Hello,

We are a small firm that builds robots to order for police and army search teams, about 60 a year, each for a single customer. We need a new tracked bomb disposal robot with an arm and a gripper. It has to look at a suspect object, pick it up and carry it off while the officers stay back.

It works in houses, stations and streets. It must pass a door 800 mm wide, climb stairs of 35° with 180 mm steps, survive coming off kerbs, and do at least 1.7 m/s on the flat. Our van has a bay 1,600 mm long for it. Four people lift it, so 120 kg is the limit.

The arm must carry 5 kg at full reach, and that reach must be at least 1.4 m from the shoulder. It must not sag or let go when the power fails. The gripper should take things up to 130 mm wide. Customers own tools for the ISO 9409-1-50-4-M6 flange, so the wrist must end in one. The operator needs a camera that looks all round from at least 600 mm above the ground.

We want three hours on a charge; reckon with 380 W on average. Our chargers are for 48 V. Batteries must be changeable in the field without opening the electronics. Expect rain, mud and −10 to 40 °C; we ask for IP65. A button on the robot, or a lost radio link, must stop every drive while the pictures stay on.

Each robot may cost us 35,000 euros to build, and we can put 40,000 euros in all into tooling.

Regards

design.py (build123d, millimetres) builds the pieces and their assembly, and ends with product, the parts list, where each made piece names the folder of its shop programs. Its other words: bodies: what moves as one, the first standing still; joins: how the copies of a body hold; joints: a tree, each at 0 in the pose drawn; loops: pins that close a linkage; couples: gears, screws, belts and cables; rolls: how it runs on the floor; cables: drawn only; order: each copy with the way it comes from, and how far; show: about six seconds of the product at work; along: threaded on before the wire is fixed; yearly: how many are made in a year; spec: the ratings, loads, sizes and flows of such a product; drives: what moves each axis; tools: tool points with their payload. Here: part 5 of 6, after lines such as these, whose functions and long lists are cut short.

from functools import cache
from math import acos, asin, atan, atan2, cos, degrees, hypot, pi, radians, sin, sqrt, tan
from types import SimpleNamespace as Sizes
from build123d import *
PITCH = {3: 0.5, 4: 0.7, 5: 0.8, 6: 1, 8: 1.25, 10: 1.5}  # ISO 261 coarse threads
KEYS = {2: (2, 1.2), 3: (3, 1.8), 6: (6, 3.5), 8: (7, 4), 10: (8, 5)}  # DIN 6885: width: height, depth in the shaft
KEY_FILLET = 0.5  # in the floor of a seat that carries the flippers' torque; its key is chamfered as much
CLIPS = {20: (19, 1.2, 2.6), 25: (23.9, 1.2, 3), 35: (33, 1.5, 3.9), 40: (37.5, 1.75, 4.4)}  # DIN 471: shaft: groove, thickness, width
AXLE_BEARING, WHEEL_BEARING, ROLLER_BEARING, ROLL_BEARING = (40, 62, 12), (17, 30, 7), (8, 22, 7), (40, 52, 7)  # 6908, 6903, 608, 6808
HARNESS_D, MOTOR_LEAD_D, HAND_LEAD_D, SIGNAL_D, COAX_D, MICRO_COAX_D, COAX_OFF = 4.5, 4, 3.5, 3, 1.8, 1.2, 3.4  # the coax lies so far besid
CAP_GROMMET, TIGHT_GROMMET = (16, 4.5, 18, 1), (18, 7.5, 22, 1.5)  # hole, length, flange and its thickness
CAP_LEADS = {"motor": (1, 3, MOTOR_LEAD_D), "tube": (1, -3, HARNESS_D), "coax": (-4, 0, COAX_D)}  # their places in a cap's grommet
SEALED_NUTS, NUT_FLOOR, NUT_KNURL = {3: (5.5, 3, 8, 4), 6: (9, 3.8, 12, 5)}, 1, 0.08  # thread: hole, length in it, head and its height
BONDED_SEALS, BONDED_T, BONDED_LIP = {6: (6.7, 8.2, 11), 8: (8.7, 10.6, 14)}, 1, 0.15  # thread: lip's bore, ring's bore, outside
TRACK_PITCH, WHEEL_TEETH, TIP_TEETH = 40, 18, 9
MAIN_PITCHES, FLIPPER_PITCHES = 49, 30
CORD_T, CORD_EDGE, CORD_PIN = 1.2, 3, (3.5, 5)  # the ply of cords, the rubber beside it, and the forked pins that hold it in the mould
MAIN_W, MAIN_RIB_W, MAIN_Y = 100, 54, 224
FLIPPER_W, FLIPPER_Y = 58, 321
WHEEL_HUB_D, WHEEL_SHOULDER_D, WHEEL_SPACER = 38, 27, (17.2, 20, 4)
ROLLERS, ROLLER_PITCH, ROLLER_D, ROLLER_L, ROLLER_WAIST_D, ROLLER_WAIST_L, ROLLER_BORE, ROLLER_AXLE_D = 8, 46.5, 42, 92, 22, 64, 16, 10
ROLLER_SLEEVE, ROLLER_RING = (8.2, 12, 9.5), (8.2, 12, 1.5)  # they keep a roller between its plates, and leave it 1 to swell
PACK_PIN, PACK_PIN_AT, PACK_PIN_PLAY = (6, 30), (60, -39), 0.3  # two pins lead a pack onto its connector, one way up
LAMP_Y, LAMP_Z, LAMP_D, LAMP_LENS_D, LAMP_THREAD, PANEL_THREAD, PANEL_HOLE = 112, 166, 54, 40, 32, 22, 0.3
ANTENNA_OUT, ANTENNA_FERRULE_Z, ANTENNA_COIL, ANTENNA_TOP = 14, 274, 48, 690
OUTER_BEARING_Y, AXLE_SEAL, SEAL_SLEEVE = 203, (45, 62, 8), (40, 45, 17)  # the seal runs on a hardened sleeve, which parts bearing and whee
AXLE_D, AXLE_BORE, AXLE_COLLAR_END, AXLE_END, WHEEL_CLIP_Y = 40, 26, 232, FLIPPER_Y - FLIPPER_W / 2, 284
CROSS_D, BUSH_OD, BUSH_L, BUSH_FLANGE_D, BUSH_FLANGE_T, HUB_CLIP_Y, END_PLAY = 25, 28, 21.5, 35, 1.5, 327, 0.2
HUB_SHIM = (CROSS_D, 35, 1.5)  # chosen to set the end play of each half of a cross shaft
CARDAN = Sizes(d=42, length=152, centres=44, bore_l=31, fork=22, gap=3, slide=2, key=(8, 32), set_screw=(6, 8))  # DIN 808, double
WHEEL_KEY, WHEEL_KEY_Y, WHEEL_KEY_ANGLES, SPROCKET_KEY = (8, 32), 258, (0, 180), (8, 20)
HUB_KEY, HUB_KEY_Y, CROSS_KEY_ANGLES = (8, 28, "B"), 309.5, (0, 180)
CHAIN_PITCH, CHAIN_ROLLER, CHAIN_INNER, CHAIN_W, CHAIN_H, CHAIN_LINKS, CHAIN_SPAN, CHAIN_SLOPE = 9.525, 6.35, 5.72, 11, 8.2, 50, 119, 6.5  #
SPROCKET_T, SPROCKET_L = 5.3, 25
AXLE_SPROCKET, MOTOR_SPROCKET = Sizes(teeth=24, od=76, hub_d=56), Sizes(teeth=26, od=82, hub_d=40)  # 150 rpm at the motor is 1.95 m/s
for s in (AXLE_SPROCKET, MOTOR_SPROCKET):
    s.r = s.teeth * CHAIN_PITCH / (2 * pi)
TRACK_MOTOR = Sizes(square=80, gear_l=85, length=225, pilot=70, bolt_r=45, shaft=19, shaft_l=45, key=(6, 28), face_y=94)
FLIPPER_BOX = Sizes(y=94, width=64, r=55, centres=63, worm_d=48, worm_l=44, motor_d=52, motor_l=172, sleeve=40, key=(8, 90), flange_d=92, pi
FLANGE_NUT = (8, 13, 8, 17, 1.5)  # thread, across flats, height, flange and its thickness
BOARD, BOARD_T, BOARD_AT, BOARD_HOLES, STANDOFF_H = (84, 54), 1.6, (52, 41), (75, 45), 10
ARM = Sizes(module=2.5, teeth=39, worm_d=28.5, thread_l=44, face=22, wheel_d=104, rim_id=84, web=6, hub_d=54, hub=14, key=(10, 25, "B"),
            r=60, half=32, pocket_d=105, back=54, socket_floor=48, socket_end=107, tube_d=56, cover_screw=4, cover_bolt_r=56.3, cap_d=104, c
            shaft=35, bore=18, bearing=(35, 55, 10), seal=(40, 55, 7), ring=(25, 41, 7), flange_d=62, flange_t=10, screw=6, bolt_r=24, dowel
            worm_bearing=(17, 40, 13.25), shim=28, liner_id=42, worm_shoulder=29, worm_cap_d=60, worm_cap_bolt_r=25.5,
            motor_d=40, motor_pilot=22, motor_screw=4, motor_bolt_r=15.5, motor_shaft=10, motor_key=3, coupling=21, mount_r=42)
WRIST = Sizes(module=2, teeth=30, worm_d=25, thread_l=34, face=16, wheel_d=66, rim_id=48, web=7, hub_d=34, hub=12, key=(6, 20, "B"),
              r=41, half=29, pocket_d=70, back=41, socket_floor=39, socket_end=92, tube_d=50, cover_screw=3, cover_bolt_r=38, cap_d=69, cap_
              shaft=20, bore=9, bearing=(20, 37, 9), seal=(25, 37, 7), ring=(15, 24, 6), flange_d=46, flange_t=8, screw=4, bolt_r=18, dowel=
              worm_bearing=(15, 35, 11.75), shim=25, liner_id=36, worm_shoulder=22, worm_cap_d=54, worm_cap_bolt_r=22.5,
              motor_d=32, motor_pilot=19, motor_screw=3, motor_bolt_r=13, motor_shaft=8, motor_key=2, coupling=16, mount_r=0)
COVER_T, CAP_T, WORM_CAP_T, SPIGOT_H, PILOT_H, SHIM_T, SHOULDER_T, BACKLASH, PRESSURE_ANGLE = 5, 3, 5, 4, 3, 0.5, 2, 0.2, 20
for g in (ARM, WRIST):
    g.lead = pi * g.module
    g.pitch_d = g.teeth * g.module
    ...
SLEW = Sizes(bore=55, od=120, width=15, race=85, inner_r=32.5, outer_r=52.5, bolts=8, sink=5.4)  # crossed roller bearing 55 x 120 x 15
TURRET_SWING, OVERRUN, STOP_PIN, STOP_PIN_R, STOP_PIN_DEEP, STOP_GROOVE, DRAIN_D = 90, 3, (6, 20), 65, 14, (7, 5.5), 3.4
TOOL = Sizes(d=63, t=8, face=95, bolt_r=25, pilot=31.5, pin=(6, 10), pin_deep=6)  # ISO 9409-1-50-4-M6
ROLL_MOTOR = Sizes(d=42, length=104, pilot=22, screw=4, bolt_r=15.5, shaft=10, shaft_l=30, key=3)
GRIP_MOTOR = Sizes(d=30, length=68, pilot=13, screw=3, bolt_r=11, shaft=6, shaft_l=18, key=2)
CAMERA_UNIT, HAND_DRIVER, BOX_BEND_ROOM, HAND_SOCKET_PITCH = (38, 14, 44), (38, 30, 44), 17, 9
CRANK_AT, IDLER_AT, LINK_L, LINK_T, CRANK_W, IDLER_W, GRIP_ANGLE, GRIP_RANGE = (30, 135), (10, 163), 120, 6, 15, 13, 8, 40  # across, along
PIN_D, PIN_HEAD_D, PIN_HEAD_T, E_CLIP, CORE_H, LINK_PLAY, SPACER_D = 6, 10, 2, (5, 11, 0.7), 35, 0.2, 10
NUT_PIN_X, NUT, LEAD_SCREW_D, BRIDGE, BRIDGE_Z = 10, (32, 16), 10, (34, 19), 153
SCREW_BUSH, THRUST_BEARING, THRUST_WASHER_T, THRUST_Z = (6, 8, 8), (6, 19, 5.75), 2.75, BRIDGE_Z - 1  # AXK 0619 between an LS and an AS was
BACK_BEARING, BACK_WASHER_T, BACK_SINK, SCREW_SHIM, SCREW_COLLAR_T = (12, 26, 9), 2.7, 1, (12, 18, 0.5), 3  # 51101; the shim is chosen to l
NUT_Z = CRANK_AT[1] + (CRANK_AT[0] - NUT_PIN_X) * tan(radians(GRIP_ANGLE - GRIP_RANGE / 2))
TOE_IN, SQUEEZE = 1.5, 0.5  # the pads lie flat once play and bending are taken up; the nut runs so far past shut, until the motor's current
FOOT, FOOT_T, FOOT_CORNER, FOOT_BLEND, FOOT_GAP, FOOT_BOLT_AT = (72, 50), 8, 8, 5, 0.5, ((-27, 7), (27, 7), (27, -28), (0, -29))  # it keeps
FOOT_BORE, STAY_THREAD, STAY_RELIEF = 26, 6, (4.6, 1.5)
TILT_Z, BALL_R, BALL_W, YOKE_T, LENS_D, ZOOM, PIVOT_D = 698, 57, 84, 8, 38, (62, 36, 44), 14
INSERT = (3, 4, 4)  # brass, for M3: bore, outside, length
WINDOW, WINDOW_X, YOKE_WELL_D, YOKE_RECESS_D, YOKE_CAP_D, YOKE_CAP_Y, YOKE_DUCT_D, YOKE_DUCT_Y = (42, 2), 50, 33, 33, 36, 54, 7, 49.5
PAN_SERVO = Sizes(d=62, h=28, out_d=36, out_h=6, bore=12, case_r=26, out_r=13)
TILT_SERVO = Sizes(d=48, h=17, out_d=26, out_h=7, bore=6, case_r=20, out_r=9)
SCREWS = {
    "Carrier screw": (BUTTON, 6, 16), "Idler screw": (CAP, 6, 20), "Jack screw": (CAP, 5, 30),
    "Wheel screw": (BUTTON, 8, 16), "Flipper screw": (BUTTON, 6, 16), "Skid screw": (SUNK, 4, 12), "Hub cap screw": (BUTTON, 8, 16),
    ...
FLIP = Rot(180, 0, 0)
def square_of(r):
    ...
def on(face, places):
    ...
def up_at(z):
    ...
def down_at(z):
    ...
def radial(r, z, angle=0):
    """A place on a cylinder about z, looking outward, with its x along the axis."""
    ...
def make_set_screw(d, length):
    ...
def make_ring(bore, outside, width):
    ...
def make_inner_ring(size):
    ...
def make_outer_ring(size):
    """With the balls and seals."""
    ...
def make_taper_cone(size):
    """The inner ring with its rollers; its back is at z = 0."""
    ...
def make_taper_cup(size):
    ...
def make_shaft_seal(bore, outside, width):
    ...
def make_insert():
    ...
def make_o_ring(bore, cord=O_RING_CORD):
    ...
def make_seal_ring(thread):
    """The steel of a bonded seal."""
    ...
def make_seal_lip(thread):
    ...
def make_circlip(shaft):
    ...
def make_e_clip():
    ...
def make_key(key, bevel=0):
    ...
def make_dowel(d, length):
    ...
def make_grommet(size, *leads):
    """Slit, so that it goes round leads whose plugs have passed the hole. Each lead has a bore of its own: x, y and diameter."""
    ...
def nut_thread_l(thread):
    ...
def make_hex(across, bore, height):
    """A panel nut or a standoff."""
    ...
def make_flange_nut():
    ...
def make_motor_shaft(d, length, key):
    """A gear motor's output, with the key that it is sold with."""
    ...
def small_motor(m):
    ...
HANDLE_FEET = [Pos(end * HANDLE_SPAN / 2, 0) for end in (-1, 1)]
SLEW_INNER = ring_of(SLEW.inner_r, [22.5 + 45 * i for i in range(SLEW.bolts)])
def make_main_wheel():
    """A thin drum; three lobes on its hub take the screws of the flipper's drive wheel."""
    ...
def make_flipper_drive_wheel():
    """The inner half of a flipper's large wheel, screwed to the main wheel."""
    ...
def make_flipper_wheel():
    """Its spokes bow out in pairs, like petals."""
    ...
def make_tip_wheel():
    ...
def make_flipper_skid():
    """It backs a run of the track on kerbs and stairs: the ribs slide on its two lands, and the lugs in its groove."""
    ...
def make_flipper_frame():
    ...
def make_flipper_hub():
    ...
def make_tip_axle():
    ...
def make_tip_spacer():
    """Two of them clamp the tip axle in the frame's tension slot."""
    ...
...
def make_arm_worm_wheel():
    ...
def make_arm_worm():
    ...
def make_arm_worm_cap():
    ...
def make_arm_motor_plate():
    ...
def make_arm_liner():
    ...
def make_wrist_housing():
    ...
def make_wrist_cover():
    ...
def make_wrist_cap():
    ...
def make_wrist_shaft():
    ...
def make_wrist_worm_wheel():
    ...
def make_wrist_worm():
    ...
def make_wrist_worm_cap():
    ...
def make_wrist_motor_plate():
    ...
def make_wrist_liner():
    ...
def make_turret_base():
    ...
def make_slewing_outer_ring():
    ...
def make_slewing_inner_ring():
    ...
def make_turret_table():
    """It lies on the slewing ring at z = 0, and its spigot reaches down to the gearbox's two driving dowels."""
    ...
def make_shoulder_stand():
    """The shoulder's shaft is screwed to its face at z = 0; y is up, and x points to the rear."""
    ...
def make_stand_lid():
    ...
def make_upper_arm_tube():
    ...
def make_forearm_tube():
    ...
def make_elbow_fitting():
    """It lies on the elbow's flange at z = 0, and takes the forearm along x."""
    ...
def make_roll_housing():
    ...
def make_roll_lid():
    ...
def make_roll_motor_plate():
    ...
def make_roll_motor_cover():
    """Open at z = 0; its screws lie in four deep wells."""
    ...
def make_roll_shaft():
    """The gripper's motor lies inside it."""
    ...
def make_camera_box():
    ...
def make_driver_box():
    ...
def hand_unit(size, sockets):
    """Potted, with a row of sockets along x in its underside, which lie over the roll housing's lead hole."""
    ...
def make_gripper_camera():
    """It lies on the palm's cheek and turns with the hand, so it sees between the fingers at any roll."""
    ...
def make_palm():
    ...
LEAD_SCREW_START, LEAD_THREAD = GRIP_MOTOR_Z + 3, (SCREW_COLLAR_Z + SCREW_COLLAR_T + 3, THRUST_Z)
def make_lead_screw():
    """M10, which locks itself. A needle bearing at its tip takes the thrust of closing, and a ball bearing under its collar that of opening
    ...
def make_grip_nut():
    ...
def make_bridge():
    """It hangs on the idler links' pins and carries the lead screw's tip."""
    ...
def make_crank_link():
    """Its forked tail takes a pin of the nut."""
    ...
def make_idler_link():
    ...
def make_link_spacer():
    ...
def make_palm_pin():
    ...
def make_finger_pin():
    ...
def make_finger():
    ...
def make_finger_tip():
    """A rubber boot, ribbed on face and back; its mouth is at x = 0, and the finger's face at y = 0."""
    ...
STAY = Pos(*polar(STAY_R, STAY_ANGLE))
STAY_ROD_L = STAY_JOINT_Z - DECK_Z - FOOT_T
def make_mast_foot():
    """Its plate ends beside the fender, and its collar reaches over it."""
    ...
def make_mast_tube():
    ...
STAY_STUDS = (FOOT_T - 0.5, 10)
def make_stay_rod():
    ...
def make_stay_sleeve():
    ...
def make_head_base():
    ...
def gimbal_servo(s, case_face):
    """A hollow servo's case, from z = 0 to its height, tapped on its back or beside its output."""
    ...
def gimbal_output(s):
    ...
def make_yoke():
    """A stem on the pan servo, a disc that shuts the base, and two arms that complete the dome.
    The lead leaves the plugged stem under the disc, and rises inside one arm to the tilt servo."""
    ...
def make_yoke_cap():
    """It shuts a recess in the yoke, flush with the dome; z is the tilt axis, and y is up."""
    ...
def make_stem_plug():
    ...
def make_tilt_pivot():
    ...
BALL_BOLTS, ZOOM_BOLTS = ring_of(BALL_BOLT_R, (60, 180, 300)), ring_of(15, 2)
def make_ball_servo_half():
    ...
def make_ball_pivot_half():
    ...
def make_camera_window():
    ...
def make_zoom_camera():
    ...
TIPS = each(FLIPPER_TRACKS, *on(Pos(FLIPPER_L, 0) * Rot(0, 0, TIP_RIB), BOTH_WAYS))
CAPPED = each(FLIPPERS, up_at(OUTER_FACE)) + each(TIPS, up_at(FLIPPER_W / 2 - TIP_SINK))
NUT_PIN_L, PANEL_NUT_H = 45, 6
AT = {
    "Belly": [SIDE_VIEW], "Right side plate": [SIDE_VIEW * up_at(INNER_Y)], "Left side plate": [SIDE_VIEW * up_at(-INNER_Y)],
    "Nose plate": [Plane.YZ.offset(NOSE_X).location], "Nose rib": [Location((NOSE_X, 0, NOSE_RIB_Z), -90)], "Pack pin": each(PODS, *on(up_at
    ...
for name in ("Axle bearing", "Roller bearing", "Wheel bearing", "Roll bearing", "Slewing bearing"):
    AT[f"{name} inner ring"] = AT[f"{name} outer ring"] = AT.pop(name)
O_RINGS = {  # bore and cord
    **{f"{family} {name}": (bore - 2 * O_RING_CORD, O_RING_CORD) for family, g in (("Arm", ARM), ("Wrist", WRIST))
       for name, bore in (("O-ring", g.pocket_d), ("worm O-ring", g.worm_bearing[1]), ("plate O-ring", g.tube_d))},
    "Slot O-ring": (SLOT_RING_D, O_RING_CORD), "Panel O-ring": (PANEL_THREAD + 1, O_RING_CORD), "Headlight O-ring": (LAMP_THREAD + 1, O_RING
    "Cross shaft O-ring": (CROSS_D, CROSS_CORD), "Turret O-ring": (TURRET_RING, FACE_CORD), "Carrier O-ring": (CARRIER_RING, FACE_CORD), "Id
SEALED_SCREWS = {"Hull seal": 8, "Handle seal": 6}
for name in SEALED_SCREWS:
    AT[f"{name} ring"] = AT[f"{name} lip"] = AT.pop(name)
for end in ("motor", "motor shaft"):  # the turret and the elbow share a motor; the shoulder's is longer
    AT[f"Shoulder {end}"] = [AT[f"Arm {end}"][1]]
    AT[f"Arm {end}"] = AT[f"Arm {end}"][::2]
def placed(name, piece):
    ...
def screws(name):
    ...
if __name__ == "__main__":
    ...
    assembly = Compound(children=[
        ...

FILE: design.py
        *placed("Track motor shaft", make_motor_shaft(TRACK_MOTOR.shaft, TRACK_MOTOR.shaft_l, TRACK_MOTOR.key)),  # Track motor shaft
        *placed("Motor bracket", make_motor_bracket()),  # Motor bracket
        *screws("Track motor screw"),  # Track motor screw
        *placed("Slot cover", make_slot_cover()),  # Slot cover
        *placed("Slot O-ring", make_o_ring(*O_RINGS["Slot O-ring"])),  # Slot O-ring
        *screws("Bracket screw"),  # Bracket screw
        *placed("Main wheel", make_main_wheel()),  # Main wheel
        *placed("Flipper drive wheel", make_flipper_drive_wheel()),  # Flipper drive wheel
        *screws("Wheel screw"),  # Wheel screw
        *placed("Flipper gearbox", make_flipper_gearbox()),  # Flipper gearbox
        *placed("Flipper gearbox output", make_flipper_gearbox_output()),  # Flipper gearbox output
        *placed("Torque arm", make_torque_arm()),  # Torque arm
        *screws("Torque arm screw"),  # Torque arm screw
        *screws("Anchor screw"),  # Anchor screw
        *placed("Anchor block", make_anchor_block()),  # Anchor block
        *placed("Anchor nut", make_flange_nut()),  # Anchor nut
        *placed("Cross shaft", make_cross_shaft()),  # Cross shaft
        *placed("Far cross shaft", make_far_cross_shaft()),  # Far cross shaft
        *placed("Universal joint", make_universal_joint()),  # Universal joint
        *placed("Joint set screw", make_set_screw(*CARDAN.set_screw)),  # Joint set screw
        *placed("Joint key", make_key(CARDAN.key, KEY_FILLET)),  # Joint key
        *placed("Gearbox key", make_key(FLIPPER_BOX.key, KEY_FILLET)),  # Gearbox key
        *placed("Flipper key", make_key(HUB_KEY, KEY_FILLET)),  # Flipper key
        *placed("Flipper shim", make_ring(*HUB_SHIM)),  # Flipper shim
        *placed("Flipper hub", make_flipper_hub()),  # Flipper hub
        *placed("Flipper circlip", make_circlip(CROSS_D)),  # Flipper circlip
        *placed("Flipper frame", make_flipper_frame()),  # Flipper frame
        *screws("Flipper screw"),  # Flipper screw
        *placed("Flipper skid", make_flipper_skid()),  # Flipper skid
        *screws("Skid screw"),  # Skid screw
        *placed("Flipper wheel", make_flipper_wheel()),  # Flipper wheel
        *placed("Tip wheel", make_tip_wheel()),  # Tip wheel
        *placed("Tip axle", make_tip_axle()),  # Tip axle
        *placed("Tip spacer", make_tip_spacer()),  # Tip spacer
        *placed("Wheel spacer", make_ring(*WHEEL_SPACER)),  # Wheel spacer
        *placed("Hub cap", make_hub_cap()),  # Hub cap
        *screws("Hub cap screw"),  # Hub cap screw
        *placed("Tray", make_tray()),  # Tray
        *placed("Thermal pad", make_thermal_pad()),  # Thermal pad
        *screws("Tray screw"),  # Tray screw
        *placed("Track driver", make_module("Track driver")),  # Track driver
        *placed("Flipper driver", make_module("Flipper driver")),  # Flipper driver
        *placed("Computer", make_module("Computer")),  # Computer
        *placed("Radio", make_module("Radio")),  # Radio
        *placed("Converter", make_module("Converter")),  # Converter
        *placed("Fuse block", make_module("Fuse block")),  # Fuse block
        *placed("Contactor", make_module("Contactor")),  # Contactor
        *placed("Precharger", make_module("Precharger")),  # Precharger
        *placed("Charge diode", make_module("Charge diode")),  # Charge diode
        *screws("Module screw"),  # Module screw
        *placed("Stop board", make_stop_board()),  # Stop board
        *placed("Board standoff", make_hex(5.5, 3, STANDOFF_H)),  # Board standoff
        *screws("Standoff screw"),  # Standoff screw
        *screws("Board screw"),  # Board screw
        *placed("Headlight", make_headlight()),  # Headlight
        *placed("Headlight lens", make_headlight_lens()),  # Headlight lens
        *placed("Headlight nut", make_hex(LAMP_THREAD + 8, LAMP_THREAD, PANEL_NUT_H)),  # Headlight nut
        *placed("Panel nut", make_hex(PANEL_THREAD + 5, PANEL_THREAD, PANEL_NUT_H)),  # Panel nut
        *placed("Headlight O-ring", make_o_ring(*O_RINGS["Headlight O-ring"])),  # Headlight O-ring
        *placed("Panel O-ring", make_o_ring(*O_RINGS["Panel O-ring"])),  # Panel O-ring
        *placed("Drive camera", make_drive_camera()),  # Drive camera
        *placed("Stop button", make_stop_button()),  # Stop button
        *placed("Main switch", make_main_switch()),  # Main switch
        *placed("Charge socket", make_charge_socket()),  # Charge socket
        *placed("Antenna base", make_antenna_base()),  # Antenna base
        *placed("Antenna whip", make_antenna_whip()),  # Antenna whip
        *placed("Arm housing", make_arm_housing()),  # Arm housing
        *placed("Arm cover", make_arm_cover()),  # Arm cover
        *placed("Arm cap", make_arm_cap()),  # Arm cap
        *placed("Arm grommet", make_grommet(CAP_GROMMET, *CAP_LEADS.values())),  # Arm grommet
        *placed("Arm shaft", make_arm_shaft()),  # Arm shaft
        *placed("Arm worm wheel", make_arm_worm_wheel()),  # Arm worm wheel
        *placed("Arm worm", make_arm_worm()),  # Arm worm
        *placed("Arm worm cap", make_arm_worm_cap()),  # Arm worm cap
        *placed("Arm motor plate", make_arm_motor_plate()),  # Arm motor plate
        *placed("Arm bearing inner ring", make_inner_ring(ARM.bearing)),  # Arm bearing inner ring
        *placed("Arm bearing outer ring", make_outer_ring(ARM.bearing)),  # Arm bearing outer ring
        *placed("Arm worm bearing cone", make_taper_cone(ARM.worm_bearing)),  # Arm worm bearing cone
        *placed("Arm worm bearing cup", make_taper_cup(ARM.worm_bearing)),  # Arm worm bearing cup
        *placed("Arm seal", make_shaft_seal(*ARM.seal)),  # Arm seal
        *placed("Arm O-ring", make_o_ring(*O_RINGS["Arm O-ring"])),  # Arm O-ring
        *placed("Arm worm O-ring", make_o_ring(*O_RINGS["Arm worm O-ring"])),  # Arm worm O-ring
        *placed("Arm plate O-ring", make_o_ring(*O_RINGS["Arm plate O-ring"])),  # Arm plate O-ring
        *placed("Arm worm shim", worm_shim(ARM)),  # Arm worm shim
        *placed("Arm key", make_key(ARM.key)),  # Arm key
        *placed("Arm circlip", make_circlip(ARM.shaft)),  # Arm circlip
        *placed("Arm encoder ring", make_ring(*ARM.ring)),  # Arm encoder ring
        *placed("Arm driver", joint_driver(ARM)),  # Arm driver
        *placed("Arm dowel", make_dowel(*ARM.dowel)),  # Arm dowel
        *placed("Arm motor", joint_motor(ARM, "elbow")),  # Arm motor
        *placed("Arm motor shaft", joint_motor_shaft(ARM)),  # Arm motor shaft
        *screws("Arm cover screw"),  # Arm cover screw
        *screws("Arm driver screw"),  # Arm driver screw
        *screws("Arm worm cap screw"),  # Arm worm cap screw
        *screws("Arm motor screw"),  # Arm motor screw
        *screws("Arm plate screw"),  # Arm plate screw
        *placed("Wrist housing", make_wrist_housing()),  # Wrist housing
        *placed("Wrist cover", make_wrist_cover()),  # Wrist cover
        *placed("Wrist cap", make_wrist_cap()),  # Wrist cap
        *placed("Wrist grommet", make_grommet(CAP_GROMMET, *CAP_LEADS.values())),  # Wrist grommet
        *placed("Wrist shaft", make_wrist_shaft()),  # Wrist shaft
        *placed("Wrist worm wheel", make_wrist_worm_wheel()),  # Wrist worm wheel
        *placed("Wrist worm", make_wrist_worm()),  # Wrist worm
        *placed("Wrist worm cap", make_wrist_worm_cap()),  # Wrist worm cap
        *placed("Wrist motor plate", make_wrist_motor_plate()),  # Wrist motor plate
        *placed("Wrist bearing inner ring", make_inner_ring(WRIST.bearing)),  # Wrist bearing inner ring
        *placed("Wrist bearing outer ring", make_outer_ring(WRIST.bearing)),  # Wrist bearing outer ring
        *placed("Wrist worm bearing cone", make_taper_cone(WRIST.worm_bearing)),  # Wrist worm bearing cone
        *placed("Wrist worm bearing cup", make_taper_cup(WRIST.worm_bearing)),  # Wrist worm bearing cup
        *placed("Wrist seal", make_shaft_seal(*WRIST.seal)),  # Wrist seal
        *placed("Wrist O-ring", make_o_ring(*O_RINGS["Wrist O-ring"])),  # Wrist O-ring
        *placed("Wrist worm O-ring", make_o_ring(*O_RINGS["Wrist worm O-ring"])),  # Wrist worm O-ring
        *placed("Wrist plate O-ring", make_o_ring(*O_RINGS["Wrist plate O-ring"])),  # Wrist plate O-ring
        *placed("Wrist worm shim", worm_shim(WRIST)),  # Wrist worm shim
        *placed("Wrist key", make_key(WRIST.key)),  # Wrist key
        *placed("Wrist circlip", make_circlip(WRIST.shaft)),  # Wrist circlip
        *placed("Wrist encoder ring", make_ring(*WRIST.ring)),  # Wrist encoder ring
        *placed("Wrist driver", joint_driver(WRIST)),  # Wrist driver
        *placed("Wrist dowel", make_dowel(*WRIST.dowel)),  # Wrist dowel
        *placed("Wrist motor", joint_motor(WRIST, "wrist")),  # Wrist motor
        *placed("Wrist motor shaft", joint_motor_shaft(WRIST)),  # Wrist motor shaft
        *screws("Wrist cover screw"),  # Wrist cover screw
        *screws("Wrist driver screw"),  # Wrist driver screw
        *screws("Wrist worm cap screw"),  # Wrist worm cap screw
        *screws("Wrist motor screw"),  # Wrist motor screw
        *screws("Wrist plate screw"),  # Wrist plate screw
        *screws("Turret gearbox screw"),  # Turret gearbox screw
        *placed("Turret base", make_turret_base()),  # Turret base
        *placed("Turret O-ring", make_o_ring(*O_RINGS["Turret O-ring"])),  # Turret O-ring
        *placed("Stop pin", make_dowel(*STOP_PIN)),  # Stop pin
        *screws("Slewing ring screw"),  # Slewing ring screw
        *placed("Turret table", make_turret_table()),  # Turret table
        *screws("Table screw"),  # Table screw
        *screws("Stand screw"),  # Stand screw
        *placed("Shoulder stand", make_shoulder_stand()),  # Shoulder stand
        *placed("Stand lid", make_stand_lid()),  # Stand lid
        *screws("Lid screw"),  # Lid screw
        *screws("Arm flange screw"),  # Arm flange screw
        *placed("Upper arm tube", make_upper_arm_tube()),  # Upper arm tube
        *placed("Forearm tube", make_forearm_tube()),  # Forearm tube
        *placed("Elbow fitting", make_elbow_fitting()),  # Elbow fitting
        *placed("Arm liner", make_arm_liner()),  # Arm liner
        *placed("Wrist liner", make_wrist_liner()),  # Wrist liner
        *screws("Tube screw"),  # Tube screw
        *placed("Roll housing", make_roll_housing()),  # Roll housing
        *placed("Roll lid", make_roll_lid()),  # Roll lid
        *screws("Wrist flange screw"),  # Wrist flange screw
        *placed("Roll motor plate", make_roll_motor_plate()),  # Roll motor plate
        *placed("Roll motor", small_motor(ROLL_MOTOR)),  # Roll motor
        *placed("Roll motor shaft", make_motor_shaft(ROLL_MOTOR.shaft, ROLL_MOTOR.shaft_l, (ROLL_MOTOR.key, 16))),  # Roll motor shaft
        *screws("Roll motor screw"),  # Roll motor screw
        *placed("Roll motor cover", make_roll_motor_cover()),  # Roll motor cover
        *screws("Roll cover screw"),  # Roll cover screw
        *placed("Roll shaft", make_roll_shaft()),  # Roll shaft
        *placed("Roll circlip", make_circlip(ROLL_BEARING[0])),  # Roll circlip
        *placed("Camera box", make_camera_box()),  # Camera box
        *placed("Driver box", make_driver_box()),  # Driver box
        *screws("Box screw"),  # Box screw
        *placed("Gripper camera", make_gripper_camera()),  # Gripper camera
        *screws("Camera screw"),  # Camera screw
        *placed("Camera control unit", hand_unit(CAMERA_UNIT, 2)),  # Camera control unit
        *placed("Hand driver", hand_unit(HAND_DRIVER, 3)),  # Hand driver
        *placed("Palm", make_palm()),  # Palm
        *screws("Palm screw"),  # Palm screw
        *placed("Palm dowel", make_dowel(*TOOL.pin)),  # Palm dowel
        *placed("Grip motor", small_motor(GRIP_MOTOR)),  # Grip motor
        *placed("Grip motor shaft", make_motor_shaft(GRIP_MOTOR.shaft, GRIP_MOTOR.shaft_l, (GRIP_MOTOR.key, 13))),  # Grip motor shaft
        *screws("Grip motor screw"),  # Grip motor screw
        *placed("Lead screw", make_lead_screw()),  # Lead screw
        *placed("Grip nut", make_grip_nut()),  # Grip nut
        *placed("Nut pin", make_dowel(PIN_D, NUT_PIN_L)),  # Nut pin
        *placed("Bridge", make_bridge()),  # Bridge
        *placed("Lead screw bush", make_ring(*SCREW_BUSH)),  # Lead screw bush
        *placed("Lead screw shim", make_ring(*SCREW_SHIM)),  # Lead screw shim
        *placed("Back bearing shaft washer", make_ring(BACK_BEARING[0], BACK_BEARING[1] - 0.2, BACK_WASHER_T)),  # Back bearing shaft washer
        *placed("Back bearing housing washer", make_ring(BACK_BEARING[0] + 1, BACK_BEARING[1], BACK_BEARING[2] - BACK_WASHER_T)),  # Back bearing housing washer
        *placed("Thrust bearing shaft washer", make_ring(THRUST_BEARING[0], THRUST_BEARING[1] - 0.2, THRUST_WASHER_T)),  # Thrust bearing shaft washer
        *placed("Thrust bearing housing washer", make_ring(THRUST_BEARING[0] + 0.2, THRUST_BEARING[1], THRUST_BEARING[2] - THRUST_WASHER_T)),  # Thrust bearing housing washer
        *placed("Crank link", make_crank_link()),  # Crank link
        *placed("Idler link", make_idler_link()),  # Idler link
        *placed("Link spacer", make_link_spacer()),  # Link spacer
        *screws("Link screw"),  # Link screw
        *placed("Palm pin", make_palm_pin()),  # Palm pin
        *placed("Finger pin", make_finger_pin()),  # Finger pin
        *placed("Pin clip", make_e_clip()),  # Pin clip
        *placed("Blue finger", make_finger()),  # Blue finger
        *placed("Black finger", make_finger()),  # Black finger
        *placed("Blue finger tip", make_finger_tip()),  # Blue finger tip
        *placed("Yellow finger tip", make_finger_tip()),  # Yellow finger tip
        *placed("Turret grommet", make_grommet(TIGHT_GROMMET, (0, 0, HARNESS_D), (COAX_OFF, 0, COAX_D))),  # Turret grommet
        *placed("Tight grommet", make_grommet(TIGHT_GROMMET, (0, 0, HARNESS_D))),  # Tight grommet
        *placed("Mast foot", make_mast_foot()),  # Mast foot
        *screws("Mast foot screw"),  # Mast foot screw
        *placed("Mast tube", make_mast_tube()),  # Mast tube
        *screws("Mast screw"),  # Mast screw
        *placed("Stay rod", make_stay_rod()),  # Stay rod
        *placed("Stay sleeve", make_stay_sleeve()),  # Stay sleeve
        *screws("Stay screw"),  # Stay screw
        *placed("Head base", make_head_base()),  # Head base
        *placed("Pan servo", gimbal_servo(PAN_SERVO, FLIP)),  # Pan servo
        *placed("Pan servo output", gimbal_output(PAN_SERVO)),  # Pan servo output
        *screws("Pan servo screw"),  # Pan servo screw
        *placed("Yoke", make_yoke()),  # Yoke
        *placed("Yoke cap", make_yoke_cap()),  # Yoke cap
        *placed("Stem plug", make_stem_plug()),  # Stem plug
        *placed("Tilt pivot", make_tilt_pivot()),  # Tilt pivot
        *screws("Pivot screw"),  # Pivot screw

        *placed("Ball servo half", make_ball_servo_half()),  # Ball servo half
        *placed("Ball pivot half", make_ball_pivot_half()),  # Ball pivot half
        *placed("Zoom camera", make_zoom_camera()),  # Zoom camera
        *placed("Camera window", make_camera_window()),  # Camera window
        *placed("Tilt servo", gimbal_servo(TILT_SERVO, up_at(TILT_SERVO.h))),  # Tilt servo
        *placed("Tilt servo output", gimbal_output(TILT_SERVO)),  # Tilt servo output
        *screws("Tilt servo screw"),  # Tilt servo screw
        *screws("Shell screw"),  # Shell screw
        *screws("Head screw"),  # Head screw
        *placed("Insert", make_insert()),  # Insert
        *placed("Axle bearing inner ring", make_inner_ring(AXLE_BEARING)),  # Axle bearing inner ring
        *placed("Axle bearing outer ring", make_outer_ring(AXLE_BEARING)),  # Axle bearing outer ring
        *placed("Roller bearing inner ring", make_inner_ring(ROLLER_BEARING)),  # Roller bearing inner ring
        *placed("Roller bearing outer ring", make_outer_ring(ROLLER_BEARING)),  # Roller bearing outer ring
        *placed("Wheel bearing inner ring", make_inner_ring(WHEEL_BEARING)),  # Wheel bearing inner ring
        *placed("Wheel bearing outer ring", make_outer_ring(WHEEL_BEARING)),  # Wheel bearing outer ring
        *placed("Roll bearing inner ring", make_inner_ring(ROLL_BEARING)),  # Roll bearing inner ring
        *placed("Roll bearing outer ring", make_outer_ring(ROLL_BEARING)),  # Roll bearing outer ring
        *placed("Slewing bearing inner ring", make_slewing_inner_ring()),  # Slewing bearing inner ring
        *placed("Slewing bearing outer ring", make_slewing_outer_ring()),  # Slewing bearing outer ring
        *placed("Hull seal ring", make_seal_ring(8)),  # Hull seal ring
        *placed("Hull seal lip", make_seal_lip(8)),  # Hull seal lip
        *placed("Handle seal ring", make_seal_ring(6)),  # Handle seal ring
        *placed("Handle seal lip", make_seal_lip(6)),  # Handle seal lip
        *placed("Shoulder motor", joint_motor(ARM, "shoulder")),  # Shoulder motor
        *placed("Shoulder motor shaft", joint_motor_shaft(ARM)),  # Shoulder motor shaft
    ])


# ================================================================ the product
def point(place, *at):
    return [round(v, 6) for v in (place * Pos(*(at or (0, 0, 0)))).position]


def way(place, *direction):
    return [round(v, 9) + 0 for v in (place * Pos(Vector(*(direction or (0, 0, 1))).normalized())).position - place.position]


def copies(name, k=0, of=1):
    """The k-th of so many equal shares of a piece's copies."""
    count = len(AT[name]) // of
    return [f"{name}-{k * count + i + 1}" for i in range(count)]


def shares(k, of, *names):
    return [copy for name in names for copy in copies(name, k, of)]


def place_of(copy):
    name, _, number = copy.rpartition("-")
    return AT[name][int(number) - 1]


def thread(place, d, length, male=False, pitch=None):
    return {"male": male, "d": d, "pitch": pitch or PITCH[d], "from": point(place), "to": point(place, 0, 0, -length)}


def tapped(places, d, length):
    return [thread(p, d, length) for p in places]


def made(material, finish, *names, **more):
    return {name: {"folder": name.lower().replace(" ", "_"), "material": material, "finish": finish, **more} for name in names}


def bought(what, finish, material, grams, **more):
    return {"bought": what, "finish": finish, "material": material, "grams": grams, **more}


def two_part(names, what, grams, finish="steel", material="steel", threads=(None, None)):
    return {name: bought(what, f, material, g, **({"threads": t} if t else {})) for name, g, t, f in zip(names, grams, threads, (finish, "steel"))}


def bearing(name, number, size, grams):
    what = f"BEARING {number}" if number in (608, 6903) else f"sealed ball bearing {number}-2RS, {size[0]} x {size[1]} x {size[2]}"
    return two_part((f"{name} outer ring", f"{name} inner ring"), what, (0.68 * grams, 0.32 * grams), material="bearing steel")


def circlip(shaft):
    groove, thickness, _ = CLIPS[shaft]
    return bought(f"shaft circlip DIN 471 {shaft} x {thickness}, groove {groove} x {thickness + 0.1:.2f}", "blackened spring steel", "spring steel", round(shaft ** 2 / 300, 1), flexible=True)


def parallel_key(key):
    return bought(f"parallel key DIN 6885 {'B' if 'B' in key else 'A'} {key[0]} x {KEYS[key[0]][0]} x {key[1]}", "steel", "steel C45", round(key[0] * KEYS[key[0]][0] * key[1] / 135))


def shaft_seal(size):
    return bought("rotary shaft seal {} x {} x {}, type A, nbr".format(*size), "black rubber", "rubber", size[1] / 3)


def grommet(size, leads):
    return bought(f"slit push-in rubber grommet for a hole of {size[0]} and {leads}, EPDM", "black rubber", "rubber", round(size[0] ** 2 * size[1] / 1100, 1))


def sealed_nut(d):
    hole, length, head, _ = SEALED_NUTS[d]
    return bought(f"sealed press-in nut M{d} with closed end, knurled, for a hole of {hole}, stainless", "stainless steel", "stainless steel", round(head ** 3 / 380, 1),
                  threads=[thread(down_at(-length), d, nut_thread_l(d))])


def hardened_dowel(size):
    return bought("hardened dowel pin {} m6 x {}, steel, ISO 8734".format(*size), "ground steel", "hardened steel, 60 HRC", round(size[0] ** 2 * size[1] / 162, 1))


def bonded_seal(name, d):
    bore, web, outside = BONDED_SEALS[d]
    what = f"bonded seal M{d}, {bore} x {outside} x {BONDED_T}, nitrile"
    return {f"{name} ring": bought(what, "zinc steel", "zinc steel", round((outside ** 2 - web ** 2) / 162, 2)), f"{name} lip": bought(what, "black rubber", "rubber", d / 200)}


def gear_motor(name, what, grams, screw, bolt_r):
    return two_part((name, f"{name} shaft"), what, (round(0.973 * grams), round(0.027 * grams)), "blackened steel", threads=(tapped(square_of(bolt_r), screw, 2.2 * screw), None))


def gimbal(name, what, grams, s, case_face):
    return two_part((name, f"{name} output"), what, (0.75 * grams, 0.25 * grams), "blackened steel", "aluminium",
                    (tapped(on(case_face, square_of(s.case_r)), 3, 8), tapped(on(up_at(s.h + s.out_h), square_of(s.out_r)), 3, s.out_h - 0.1)))


def in_panel(what, finish, grams, d=PANEL_THREAD, *more):
    return bought(what, finish, "aluminium", grams, threads=[thread(Location(), d, 14, True, 1.5), *more])


def gearbox_pieces(family, g, numbers, grams):
    worm_set = f"of a matched set, module {g.module}, {g.teeth} to 1, centres {g.centres:g}"
    return {
        **made(ALLOY, ANODISED, *(f"{family} {n}" for n in ("housing", "cover", "cap", "worm cap"))), **made(ALLOY, "aluminium", f"{family} motor plate", f"{family} liner"),
        **made(SHAFT_STEEL, BLACK_ZINC, f"{family} shaft"),
        f"{family} worm": bought(f"worm shaft {worm_set}, case-hardened to 58 HRC and ground, bore {g.motor_shaft}", "ground steel", "case-hardening steel 16MnCr5", grams[2]),
        f"{family} worm wheel": bought(f"throated worm wheel {worm_set}, aluminium bronze CuAl10Fe5Ni5, bore {g.shaft} P7", "bronze", "bronze", grams[3]),
        **bearing(f"{family} bearing", numbers[0], g.bearing, grams[0]),
        **two_part((f"{family} worm bearing cup", f"{family} worm bearing cone"), "single-row tapered roller bearing {} P6, {} x {} x {}".format(numbers[1], *g.worm_bearing), (grams[1] / 3, 2 * grams[1] / 3), material="bearing steel"),
        f"{family} seal": shaft_seal(g.seal), f"{family} key": parallel_key(g.key), f"{family} circlip": circlip(g.shaft), f"{family} dowel": hardened_dowel(g.dowel),
        f"{family} encoder ring": bought(f"magnetic ring of an absolute encoder, 18 bit, bore {g.ring[0]}", "steel", "steel", 2.4 * g.ring[0] - 24),
        f"{family} grommet": grommet(CAP_GROMMET, "three leads"), f"{family} worm shim": bought(f"shim ring {g.shim} x {g.worm_bearing[1]} x {SHIM_T}, steel, DIN 988", "steel", "steel", g.shim / 13),
        f"{family} driver": bought("brushless servo driver 48 V 10 A, CAN, with brake output and absolute encoder read head", "green plastic", "epoxy", g.cap_d / 2)}


ALLOY, STRONG_ALLOY, SHEET, SHAFT_STEEL, STAINLESS, ACETAL = "aluminium 6061-T6", "aluminium 7075-T6", "aluminium 5052-H32", "alloy steel 42CrMo4", "stainless steel 303", "acetal (POM)"
BLACK, ANODISED, BLACK_ZINC, BLACK_PLASTIC = "#222529 paint", "#222529 anodised aluminium", "#2a2c30 zinc steel", "#1c1d20 plastic"
BRIGHT_SCREWS = ("Roller screw",)  # A2; the others are of class 10.9
LAMP = "LED headlight 24 V 5 W, M32, with glass lens"
pieces = {
    **made(SHEET, BLACK, "Belly", "Right side plate", "Left side plate", "Nose plate", "Nose rib", "Jack lug", "Rim", "Hatch", "Fender", "Battery pod", "Roller rail", "Roller plate"),
    **made(SHEET, "aluminium", "Tray"), **made("foam", "black rubber", "Deck gasket", "Hatch gasket", "Pack gasket"), **made("rubber NR", "black rubber", "Main track", "Flipper track"),
    **made(ALLOY, BLACK, "Deck"), **made("silicone", "grey rubber", "Thermal pad"), **made(STAINLESS, "stainless steel", "Anchor block"),
    **made(ALLOY, ANODISED, "Bearing carrier", "Idler carrier", "Flipper frame", "Tip spacer", "Turret base", "Turret table", "Shoulder stand", "Stand lid", "Upper arm tube", "Forearm tube", "Elbow fitting",
           "Roll housing", "Roll lid", "Roll motor plate", "Roll shaft", "Palm", "Bridge", "Idler link", "Link spacer", "Mast tube", "Head base", "Tilt pivot"),
    **made(ALLOY, "aluminium", "Motor bracket", "Torque arm"), **made(STRONG_ALLOY, ANODISED, "Crank link"),
    **made(ALLOY, ANODISED, "Mast foot", threads=[thread(up_at(FOOT_T) * STAY, STAY_THREAD, FOOT_T)]),
    **made(ALLOY, ANODISED, "Stay sleeve", threads=[thread(FLIP, STAY_THREAD, 13)]),
    **made(STAINLESS, "stainless steel", "Stay rod", threads=[thread(end * up_at(-STAY_RELIEF[1]), STAY_THREAD, stud - STAY_RELIEF[1], True) for end, stud in zip((Location(), down_at(STAY_ROD_L)), STAY_STUDS)]),
    **made(ACETAL, BLACK_PLASTIC, "Roller", "Flipper skid"), **made(ALLOY, ANODISED, "Main wheel", "Flipper drive wheel", "Flipper wheel", "Tip wheel", "Slot cover"),
    **made(STRONG_ALLOY, "anodised aluminium", "Tip axle", "Hub cap"), **made("stainless steel 420", "stainless steel", "Palm pin", "Finger pin"),
    **made(SHAFT_STEEL, "nickel steel", "Cross shaft", "Far cross shaft"), **made(STRONG_ALLOY, "aluminium", "Roller axle"),
    **made(STRONG_ALLOY, "anodised aluminium", "Drive axle", "Idler axle"), **made(STRONG_ALLOY, "#3a3c38 anodised aluminium", "Flipper hub"),
    **made(STAINLESS, "stainless steel", "Lead screw", threads=[thread(up_at(LEAD_THREAD[1]), LEAD_SCREW_D, LEAD_THREAD[1] - LEAD_THREAD[0], True)]),
    **made("phosphor bronze", "bronze", "Grip nut", threads=[thread(up_at(NUT[1] / 2), LEAD_SCREW_D, NUT[1])]),
    **made("PA12", BLACK_PLASTIC, "Roll motor cover", "Camera box", "Driver box", "Yoke", "Yoke cap", "Ball servo half", "Ball pivot half"),
    "Blue finger": {"folder": "finger", "material": "PA12", "finish": "#1596d8 plastic"}, "Black finger": {"folder": "finger", "material": "PA12", "finish": BLACK_PLASTIC},
    "Blue finger tip": {"folder": "finger_tip", "material": "rubber NBR", "finish": "#18a8e8 plastic"}, "Yellow finger tip": {"folder": "finger_tip", "material": "rubber NBR", "finish": "#f5e000 plastic"},
    **made("FR4", "green plastic", "Stop board"),
    **gearbox_pieces("Arm", ARM, (6907, 30203), (75, 75, 290, 735)), **gearbox_pieces("Wrist", WRIST, (6904, 30202), (37, 52, 180, 270)),
    **{name: {"bought": "{} M{}x{}".format(*size), "finish": "stainless steel" if name in BRIGHT_SCREWS else "#2a2c30 zinc flake steel"} for name, size in SCREWS.items()},
    **{name: {"bought": "ORING {:g}x{}".format(*size)} for name, size in O_RINGS.items()}, **{part: piece for name, d in SEALED_SCREWS.items() for part, piece in bonded_seal(name, d).items()},
    **{name: bought("spacer ring {} x {} x {}, aluminium".format(*size), "aluminium", "aluminium", round(size[2] / 6, 2)) for name, size in (("Roller sleeve", ROLLER_SLEEVE), ("Roller ring", ROLLER_RING))},
    "Wheel spacer": bought("spacer ring {} x {} x {}, steel".format(*WHEEL_SPACER), "zinc steel", "steel", 2.6),
    **{f"{name} track cords": bought(f"endless ply of aramid cords in raw rubber, {pitches * TRACK_PITCH} x {width - 2 * CORD_EDGE} x {CORD_T}, 400 N a mm", "black rubber", "rubber", grams)
       for name, pitches, width, grams in (("Main", MAIN_PITCHES, MAIN_W, 265), ("Flipper", FLIPPER_PITCHES, FLIPPER_W, 90))},
    **two_part(("Thrust bearing housing washer", "Thrust bearing shaft washer"), "needle thrust bearing AXK 0619 with its LS and AS washers, 6 x 19 x 5.75, static 15.5 kN", (3, 4), material="bearing steel"),
    **two_part(("Back bearing housing washer", "Back bearing shaft washer"), "thrust ball bearing 51101, 12 x 26 x 9, stainless, static 12 kN", (14, 8), material="stainless steel"),
    **bearing("Axle bearing", 6908, AXLE_BEARING, 112), **bearing("Wheel bearing", 6903, WHEEL_BEARING, 18), **bearing("Roller bearing", 608, ROLLER_BEARING, 12), **bearing("Roll bearing", 6808, ROLL_BEARING, 33),
    **two_part(("Slewing bearing outer ring", "Slewing bearing inner ring"), "bolted crossed roller bearing 55 x 120 x 15, greased and sealed on both sides, static 29.5 kN", (631, 369), material="bearing steel",
               threads=(None, tapped(on(up_at(SLEW.width), SLEW_INNER), 5, SLEW.width))),
    **two_part(("Track motor", "Track motor shaft"), "brushless planetary gear motor 80 mm, 48 V 750 W, 20 to 1, 150 rpm, 43 N m, with encoder and spring brake 4 N m", (3860, 140), "blackened steel",
               threads=(tapped(square_of(TRACK_MOTOR.bolt_r), 6, 14), None)),
    **two_part(("Flipper gearbox", "Flipper gearbox output"), "shaft-mounted worm gear motor 48 V 250 W, 900 to 1, 3.3 rpm, 200 N m, self-locking, with slip clutch and absolute encoder, hollow bore 25",
               (2850, 850), "grey paint", "aluminium", (tapped(on(TORQUE_ARM_SEAT, TORQUE_ARM_BOLTS), 8, 16), None)),
    **gear_motor("Shoulder motor", "brushless planetary gear motor 40 mm, 48 V 200 W, 32 to 1, 94 rpm, 14 N m, with encoder and brake 0.4 N m", 1080, ARM.motor_screw, ARM.motor_bolt_r),
    **gear_motor("Arm motor", "brushless planetary gear motor 40 mm, 48 V 120 W, 28 to 1, 107 rpm, 8 N m, with encoder and brake 0.4 N m", 880, ARM.motor_screw, ARM.motor_bolt_r),
    **gear_motor("Wrist motor", "brushless planetary gear motor 32 mm, 48 V 60 W, 30 to 1, 100 rpm, 3.6 N m, with encoder and brake 0.1 N m", 420, WRIST.motor_screw, WRIST.motor_bolt_r),
    **gear_motor("Roll motor", "brushless planetary gear motor 42 mm, 48 V 20 W, 300 to 1, 10 rpm, 8 N m, with multi-turn absolute encoder and spring brake 0.1 N m", 560, ROLL_MOTOR.screw, ROLL_MOTOR.bolt_r),
    **gear_motor("Grip motor", "brushless planetary gear motor 30 mm, 48 V 30 W, 100 rpm, 2.1 N m, with encoder", 220, GRIP_MOTOR.screw, GRIP_MOTOR.bolt_r),
    **gimbal("Pan servo", "sealed hollow gimbal servo actuator 24 V, 1.5 N m, IP65, with driver, absolute encoder and slip ring", 260, PAN_SERVO, FLIP),
    **gimbal("Tilt servo", "sealed hollow gimbal servo actuator 24 V, 1 N m, IP65, with driver, absolute encoder and slip ring", 110, TILT_SERVO, up_at(TILT_SERVO.h)),
    "Tight grommet": grommet(TIGHT_GROMMET, "one lead"), "Turret grommet": grommet(TIGHT_GROMMET, "two leads"), "Side nut": sealed_nut(6), "Floor nut": sealed_nut(6), "Hatch nut": sealed_nut(3),
    "Universal joint": bought(f"double universal joint DIN 808, {CARDAN.d} x {CARDAN.length}, hardened plain bearings, bores {CROSS_D} with two keyways", "steel", "steel", 1100,
                              threads=[thread(CARDAN_SCREW, CARDAN.set_screw[0], (CARDAN.d - CROSS_D) / 2)]),
    "Joint set screw": {"bought": "ISO4026 M{}x{}".format(*CARDAN.set_screw)}, "Joint key": parallel_key(CARDAN.key), "Idler washer": {"bought": "ISO7089 M6"},
    "Seal sleeve": bought("hardened and plunge-ground inner ring IR {} x {} x {} for a shaft seal, rust-protected".format(*SEAL_SLEEVE), "ground steel", "hardened steel, 60 HRC", 43),
    "Lead screw shim": bought("shim ring {} x {} x {}, stainless, DIN 988".format(*SCREW_SHIM), "stainless steel", "stainless steel", 0.6),
    "Stop pin": hardened_dowel(STOP_PIN), "Pack pin": {"bought": "ISO2338 {}x{}".format(*PACK_PIN), "finish": "stainless steel"},
    "Stem plug": bought(f"push-in rubber plug for a hole of {YOKE_WELL_D}, EPDM", "black rubber", "rubber", 4.5), "Camera window": bought("glass window {} x {}".format(*WINDOW), "clear", "glass", 7),
    "Flipper shim": bought("shim ring {} x {} x {}, stainless, DIN 988".format(*HUB_SHIM), "stainless steel", "stainless steel", 5.5),
    "Anchor nut": bought("flanged lock nut M8, class 10, EN 1664", "zinc steel", "steel", 8, threads=[thread(up_at(FLANGE_NUT[2]), FLANGE_NUT[0], FLANGE_NUT[2])]),
    "Axle seal": shaft_seal(AXLE_SEAL), "Axle circlip": circlip(AXLE_D), "Sprocket circlip": circlip(AXLE_D), "Flipper circlip": circlip(CROSS_D), "Roll circlip": circlip(ROLL_BEARING[0]),
    "Wheel key": parallel_key(WHEEL_KEY), "Sprocket key": parallel_key(SPROCKET_KEY), "Gearbox key": parallel_key(FLIPPER_BOX.key), "Flipper key": parallel_key(HUB_KEY),
    "Axle bush": bought("PTFE-lined flanged bush 25 x 28 x 21.5", "bronze", "bronze", 25), "Lead screw bush": bought("bronze bush 6 x 8 x 8", "bronze", "bronze", 1.5),
    "Axle sprocket": bought(f"sprocket 06B-1, {AXLE_SPROCKET.teeth} teeth, bore 40, two keyways 8", "steel", "steel C45", 290),
    "Motor sprocket": bought(f"sprocket 06B-1, {MOTOR_SPROCKET.teeth} teeth, bore 19, keyway 6", "steel", "steel C45", 325, threads=[thread(radial(MOTOR_SPROCKET.hub_d / 2, SPROCKET_L / 2, 90), 6, 10.5)]),
    "Sprocket set screw": {"bought": "ISO4026 M6x10"}, "Chain": bought(f"roller chain ISO 606 06B-1, {CHAIN_LINKS} links, one of them a connecting link", "grey steel", "steel", 195),
    "Insert": {"bought": f"INSERT M{INSERT[0]}x{INSERT[2]}"}, "Roller washer": bought("large washer ISO 7093 M5, A2", "stainless steel", "stainless steel", 1.2),
    "Palm dowel": {"bought": "ISO2338 {}x{}".format(*TOOL.pin), "finish": "stainless steel"}, "Nut pin": hardened_dowel((PIN_D, NUT_PIN_L)), "Pin clip": {"bought": "DIN6799 5", "finish": "stainless steel", "flexible": True},
    "Handle": bought("bridge handle 120 mm, tapped M6", BLACK, "aluminium", 55, threads=tapped([foot * FLIP for foot in HANDLE_FEET], 6, 14)),
    "Battery pack": bought("sealed lithium-ion battery pack 48 V 6.5 Ah, 20 A, 35 A for 10 s, IP67, with protection board, thermistor and its own fuse, blind-mate socket and two steel sleeves", "blue plastic", "ABS", 1750),
    "Pack connector": in_panel("keyed blind-mate battery connector 48 V 40 A, M22, IP67, floating contacts", "black plastic", 28),
    "Board standoff": bought("hexagon standoff M3 x 10", "brass", "brass", 1.5, threads=[thread(up_at(STANDOFF_H), 3, STANDOFF_H)]),
    "Track driver": bought("brushless servo driver 48 V 40 A, CAN, with brake output", "grey paint", "aluminium", 260),
    "Flipper driver": bought("brushless servo driver 48 V 15 A, CAN", "grey paint", "aluminium", 120),
    "Computer": bought("embedded computer 24 V 25 W with real-time controller, inertial sensor, CAN, Ethernet and four powered camera ports", "aluminium", "aluminium", 380),
    "Radio": bought("video and control radio 24 V 10 W, with socket for an outside antenna", "aluminium", "aluminium", 130),
    "Converter": bought("DC converter 48 V to 24 V 6 A", "aluminium", "aluminium", 170),
    "Fuse block": bought("fuse block 58 V 150 A with keyed sockets and eleven blade fuses, 7.5 to 40 A", "black plastic", "PA6", 190),
    "Contactor": bought("DC contactor 48 V 100 A, 200 A for a minute, coil 24 V 5 W, with mirror contact", "black plastic", "PA6", 150),
    "Precharger": bought("precharge unit 48 V: self-limiting resistor 4.7 ohm behind its own 15 A relay, coil 24 V, with a contact that closes at 90 % of the voltage", "aluminium", "aluminium", 50),
    "Charge diode": bought("ideal diode module 60 V 20 A", "aluminium", "aluminium", 25),
    "Headlight": in_panel(LAMP, "#3a3020 paint", 70, LAMP_THREAD), "Headlight lens": bought(LAMP, "#ffdcb0 plastic", "glass", 15),
    "Headlight nut": bought("panel nut M32 x 1.5", "brass", "brass", 25, threads=[thread(up_at(PANEL_NUT_H), LAMP_THREAD, PANEL_NUT_H, pitch=1.5)]),
    "Panel nut": bought("panel nut M22 x 1.5", "brass", "brass", 10, threads=[thread(up_at(PANEL_NUT_H), PANEL_THREAD, PANEL_NUT_H, pitch=1.5)]),
    "Drive camera": in_panel("sealed drive camera 24 V 2 W, M22", "#4a4a52 paint", 45), "Stop button": in_panel("emergency stop button 22 mm, latching, 2 NC, IP67", "red plastic", 55),
    "Main switch": in_panel("battery main switch 48 V 100 A, M22, IP67", "black plastic", 70), "Charge socket": in_panel("charge and tether socket with cap, M22, IP67", "black plastic", 35),
    "Antenna base": in_panel("right-angle bulkhead antenna mount, M22", "stainless steel", 110, PANEL_THREAD, thread(radial(ANTENNA_RISE, ANTENNA_OUT), 8, 12)),
    "Antenna whip": bought("whip antenna 420 mm", "black plastic", "steel", 60, threads=[thread(Location(), 8, 10, True)]),
    "Gripper camera": bought("sealed camera head 22 mm, 90 degree lens, power and video over one micro coax", "black plastic", "aluminium", 35),
    "Camera control unit": bought("control unit of a split camera 24 V 2 W, power and video over one coax, potted", "green plastic", "epoxy", 30),
    "Zoom camera": bought("sealed block camera, 20x zoom, 24 V 5 W", "#101820 plastic", "aluminium", 210, threads=tapped(on(down_at(-ZOOM[1] / 2), ZOOM_BOLTS), 3, 7)),
    "Hand driver": bought("two-axis brushless servo driver 48 V 3 A, CAN, potted", "green plastic", "epoxy", 60),
}

# ---------------------------------------------------------------- bodies, joints and drives
CORNER_NAMES = ("right front", "right rear", "left front", "left rear")
AXLE_JOINTS = ("right idler", "right track", "left track", "left idler")
AXLES = ("Idler axle-1", "Drive axle-1", "Drive axle-2", "Idler axle-2")
PAIRS = ("front flippers", "rear flippers")
GEARBOXES = (("Arm", 0, 3, "Arm motor-1"), ("Arm", 1, 3, "Shoulder motor-1"), ("Arm", 2, 3, "Arm motor-2"), ("Wrist", 0, 1, "Wrist motor-1"))
ARM_JOINTS = ("turret", "shoulder", "elbow", "wrist pitch")
ROLLER_COUNT = 2 * ROLLERS


def of_box(k, *parts):
    family, i, count, _ = GEARBOXES[k]
    return shares(i, count, *(f"{family} {part}" for part in parts))


def shaft_of(motor):
    return motor.replace("motor", "motor shaft")


def box_case(k):
    return [GEARBOXES[k][3], *of_box(k, "housing", "cover", "cap", "grommet", "worm cap", "motor plate", "bearing outer ring", "worm bearing cup", "seal", "O-ring", "worm O-ring", "plate O-ring", "worm shim", "driver",
                                     "cover screw", "driver screw", "worm cap screw", "motor screw", "plate screw")]


def box_output(k):
    return of_box(k, "shaft", "worm wheel", "key", "circlip", "encoder ring", "dowel", "bearing inner ring")


def capped(i):
    return shares(i, len(CAPPED), "Wheel bearing inner ring", "Wheel spacer", "Hub cap", "Hub cap screw")


def flipper_parts(k):
    return shares(k, 4, "Flipper frame", "Flipper hub", "Flipper key", "Flipper shim", "Flipper circlip", "Flipper screw", "Flipper skid", "Skid screw", "Flipper track", "Flipper track cords",
                  "Tip axle", "Tip spacer") + capped(k) + capped(4 + 2 * k) + capped(5 + 2 * k)


def hinge(name, parent, place, span=None, body=None):
    return {"name": name, "type": "hinge", "on": parent, "moves": body or name, "at": point(place), "axis": way(place), **({"range": span} if span else {})}


def across(name, parent, place):
    """An axle across the robot, which turns forward."""
    return {**hinge(name, parent, place), "axis": [0, 1, 0]}


HEAD_SCREWS, INSERTS = copies("Head screw"), copies("Insert")
FINGER_COPIES, FINGER_TIPS = ["Blue finger-1", "Black finger-1"], ["Blue finger tip-1", "Yellow finger tip-1"]
bodies = {
    "hull": ["Belly-1"],
    **{name: [AXLES[k], *shares(k, 4, "Main wheel", "Flipper drive wheel", "Wheel screw", "Wheel key", "Axle circlip", "Axle bush", "Cross shaft O-ring", "Axle bearing inner ring", "Seal sleeve"),
              *(shares(k - 1, 2, "Axle sprocket", "Sprocket key", "Sprocket circlip") if k in (1, 2) else [])] for k, name in enumerate(AXLE_JOINTS)},
    **{f"{side} track motor": shares(k, 2, "Track motor shaft", "Motor sprocket", "Sprocket set screw") for k, side in enumerate(("right", "left"))},
    **{name: shares(k, 2, "Cross shaft", "Far cross shaft", "Universal joint", "Joint set screw", "Joint key", "Gearbox key", "Flipper gearbox output") + flipper_parts(k) + flipper_parts(k + 2)
       for k, name in enumerate(PAIRS)},
    **{f"{name} flipper wheel": [f"Flipper wheel-{k + 1}", *copies("Wheel bearing outer ring", k, len(CAPPED))] for k, name in enumerate(CORNER_NAMES)},
    **{f"tip wheel {k + 1}": [f"Tip wheel-{k + 1}", *copies("Wheel bearing outer ring", k + 4, len(CAPPED))] for k in range(len(TIPS))},
    **{f"roller {k + 1}": shares(k, ROLLER_COUNT, "Roller", "Roller bearing outer ring") for k in range(ROLLER_COUNT)},
    "turret": box_output(0) + box_output(1) + ["Turret grommet-1"] + shares(0, 1, "Slewing bearing inner ring", "Turret table", "Table screw", "Shoulder stand", "Stand screw", "Stand lid") + shares(0, 2, "Lid screw", "Arm flange screw"),
    "upper arm": box_case(1) + box_case(2) + ["Upper arm tube-1"] + copies("Arm liner") + copies("Tube screw", 0, 2),
    "forearm": box_output(2) + box_case(3) + ["Elbow fitting-1", "Forearm tube-1"] + copies("Wrist liner") + shares(1, 2, "Tube screw", "Arm flange screw"),
    "wrist": box_output(3) + copies("Lid screw", 1, 2) + shares(0, 1, "Roll housing", "Roll lid", "Wrist flange screw", "Roll motor plate", "Roll motor", "Roll motor screw", "Roll motor cover", "Roll cover screw",
                                                             "Roll bearing outer ring", "Camera box", "Driver box", "Box screw", "Camera control unit", "Hand driver"),
    "gripper": shares(0, 1, "Roll shaft", "Roll motor shaft", "Roll bearing inner ring", "Roll circlip", "Palm", "Palm screw", "Palm dowel", "Grip motor", "Grip motor screw", "Bridge", "Lead screw bush",
                      "Thrust bearing housing washer", "Back bearing housing washer", "Gripper camera", "Camera screw", "Palm pin") + copies("Pin clip", 0, 2),
    **{f"{name} worm": [shaft_of(GEARBOXES[k][3]), *of_box(k, "worm", "worm bearing cone")] for k, name in enumerate(ARM_JOINTS)},
    "lead screw": shares(0, 1, "Lead screw", "Grip motor shaft", "Thrust bearing shaft washer", "Back bearing shaft washer", "Lead screw shim"), "grip nut": shares(0, 1, "Grip nut", "Nut pin"),
    **{f"crank {k + 1}": copies("Crank link", k, 2) + shares(k, 4, "Link spacer", "Link screw") for k in range(2)},
    **{f"idler link {k + 1}": copies("Idler link", k, 2) + shares(k + 2, 4, "Link spacer", "Link screw") for k in range(2)},
    **{f"finger {k + 1}": [FINGER_COPIES[k], FINGER_TIPS[k], *copies("Finger pin", k, 2), *copies("Pin clip", k + 2, 4)] for k in range(2)},
    "yoke": shares(0, 1, "Yoke", "Yoke cap", "Stem plug", "Pan servo output", "Tilt servo output", "Tilt pivot", "Pivot screw") + HEAD_SCREWS[:8] + INSERTS[:2],
    "camera ball": shares(0, 1, "Ball servo half", "Ball pivot half", "Zoom camera", "Camera window", "Tilt servo", "Tilt servo screw", "Shell screw") + HEAD_SCREWS[8:] + INSERTS[2:],
}
NUT_TRAVEL = [round(CRANK_AT[1] + (CRANK_AT[0] - NUT_PIN_X) * tan(radians(end * GRIP_RANGE / 2)) - NUT_Z - back, 1) for end, back in ((-1, SQUEEZE), (1, 0.1))]
SCREW_TURN = [round(-360 * travel / PITCH[LEAD_SCREW_D]) for travel in NUT_TRAVEL]  # to shut, to open
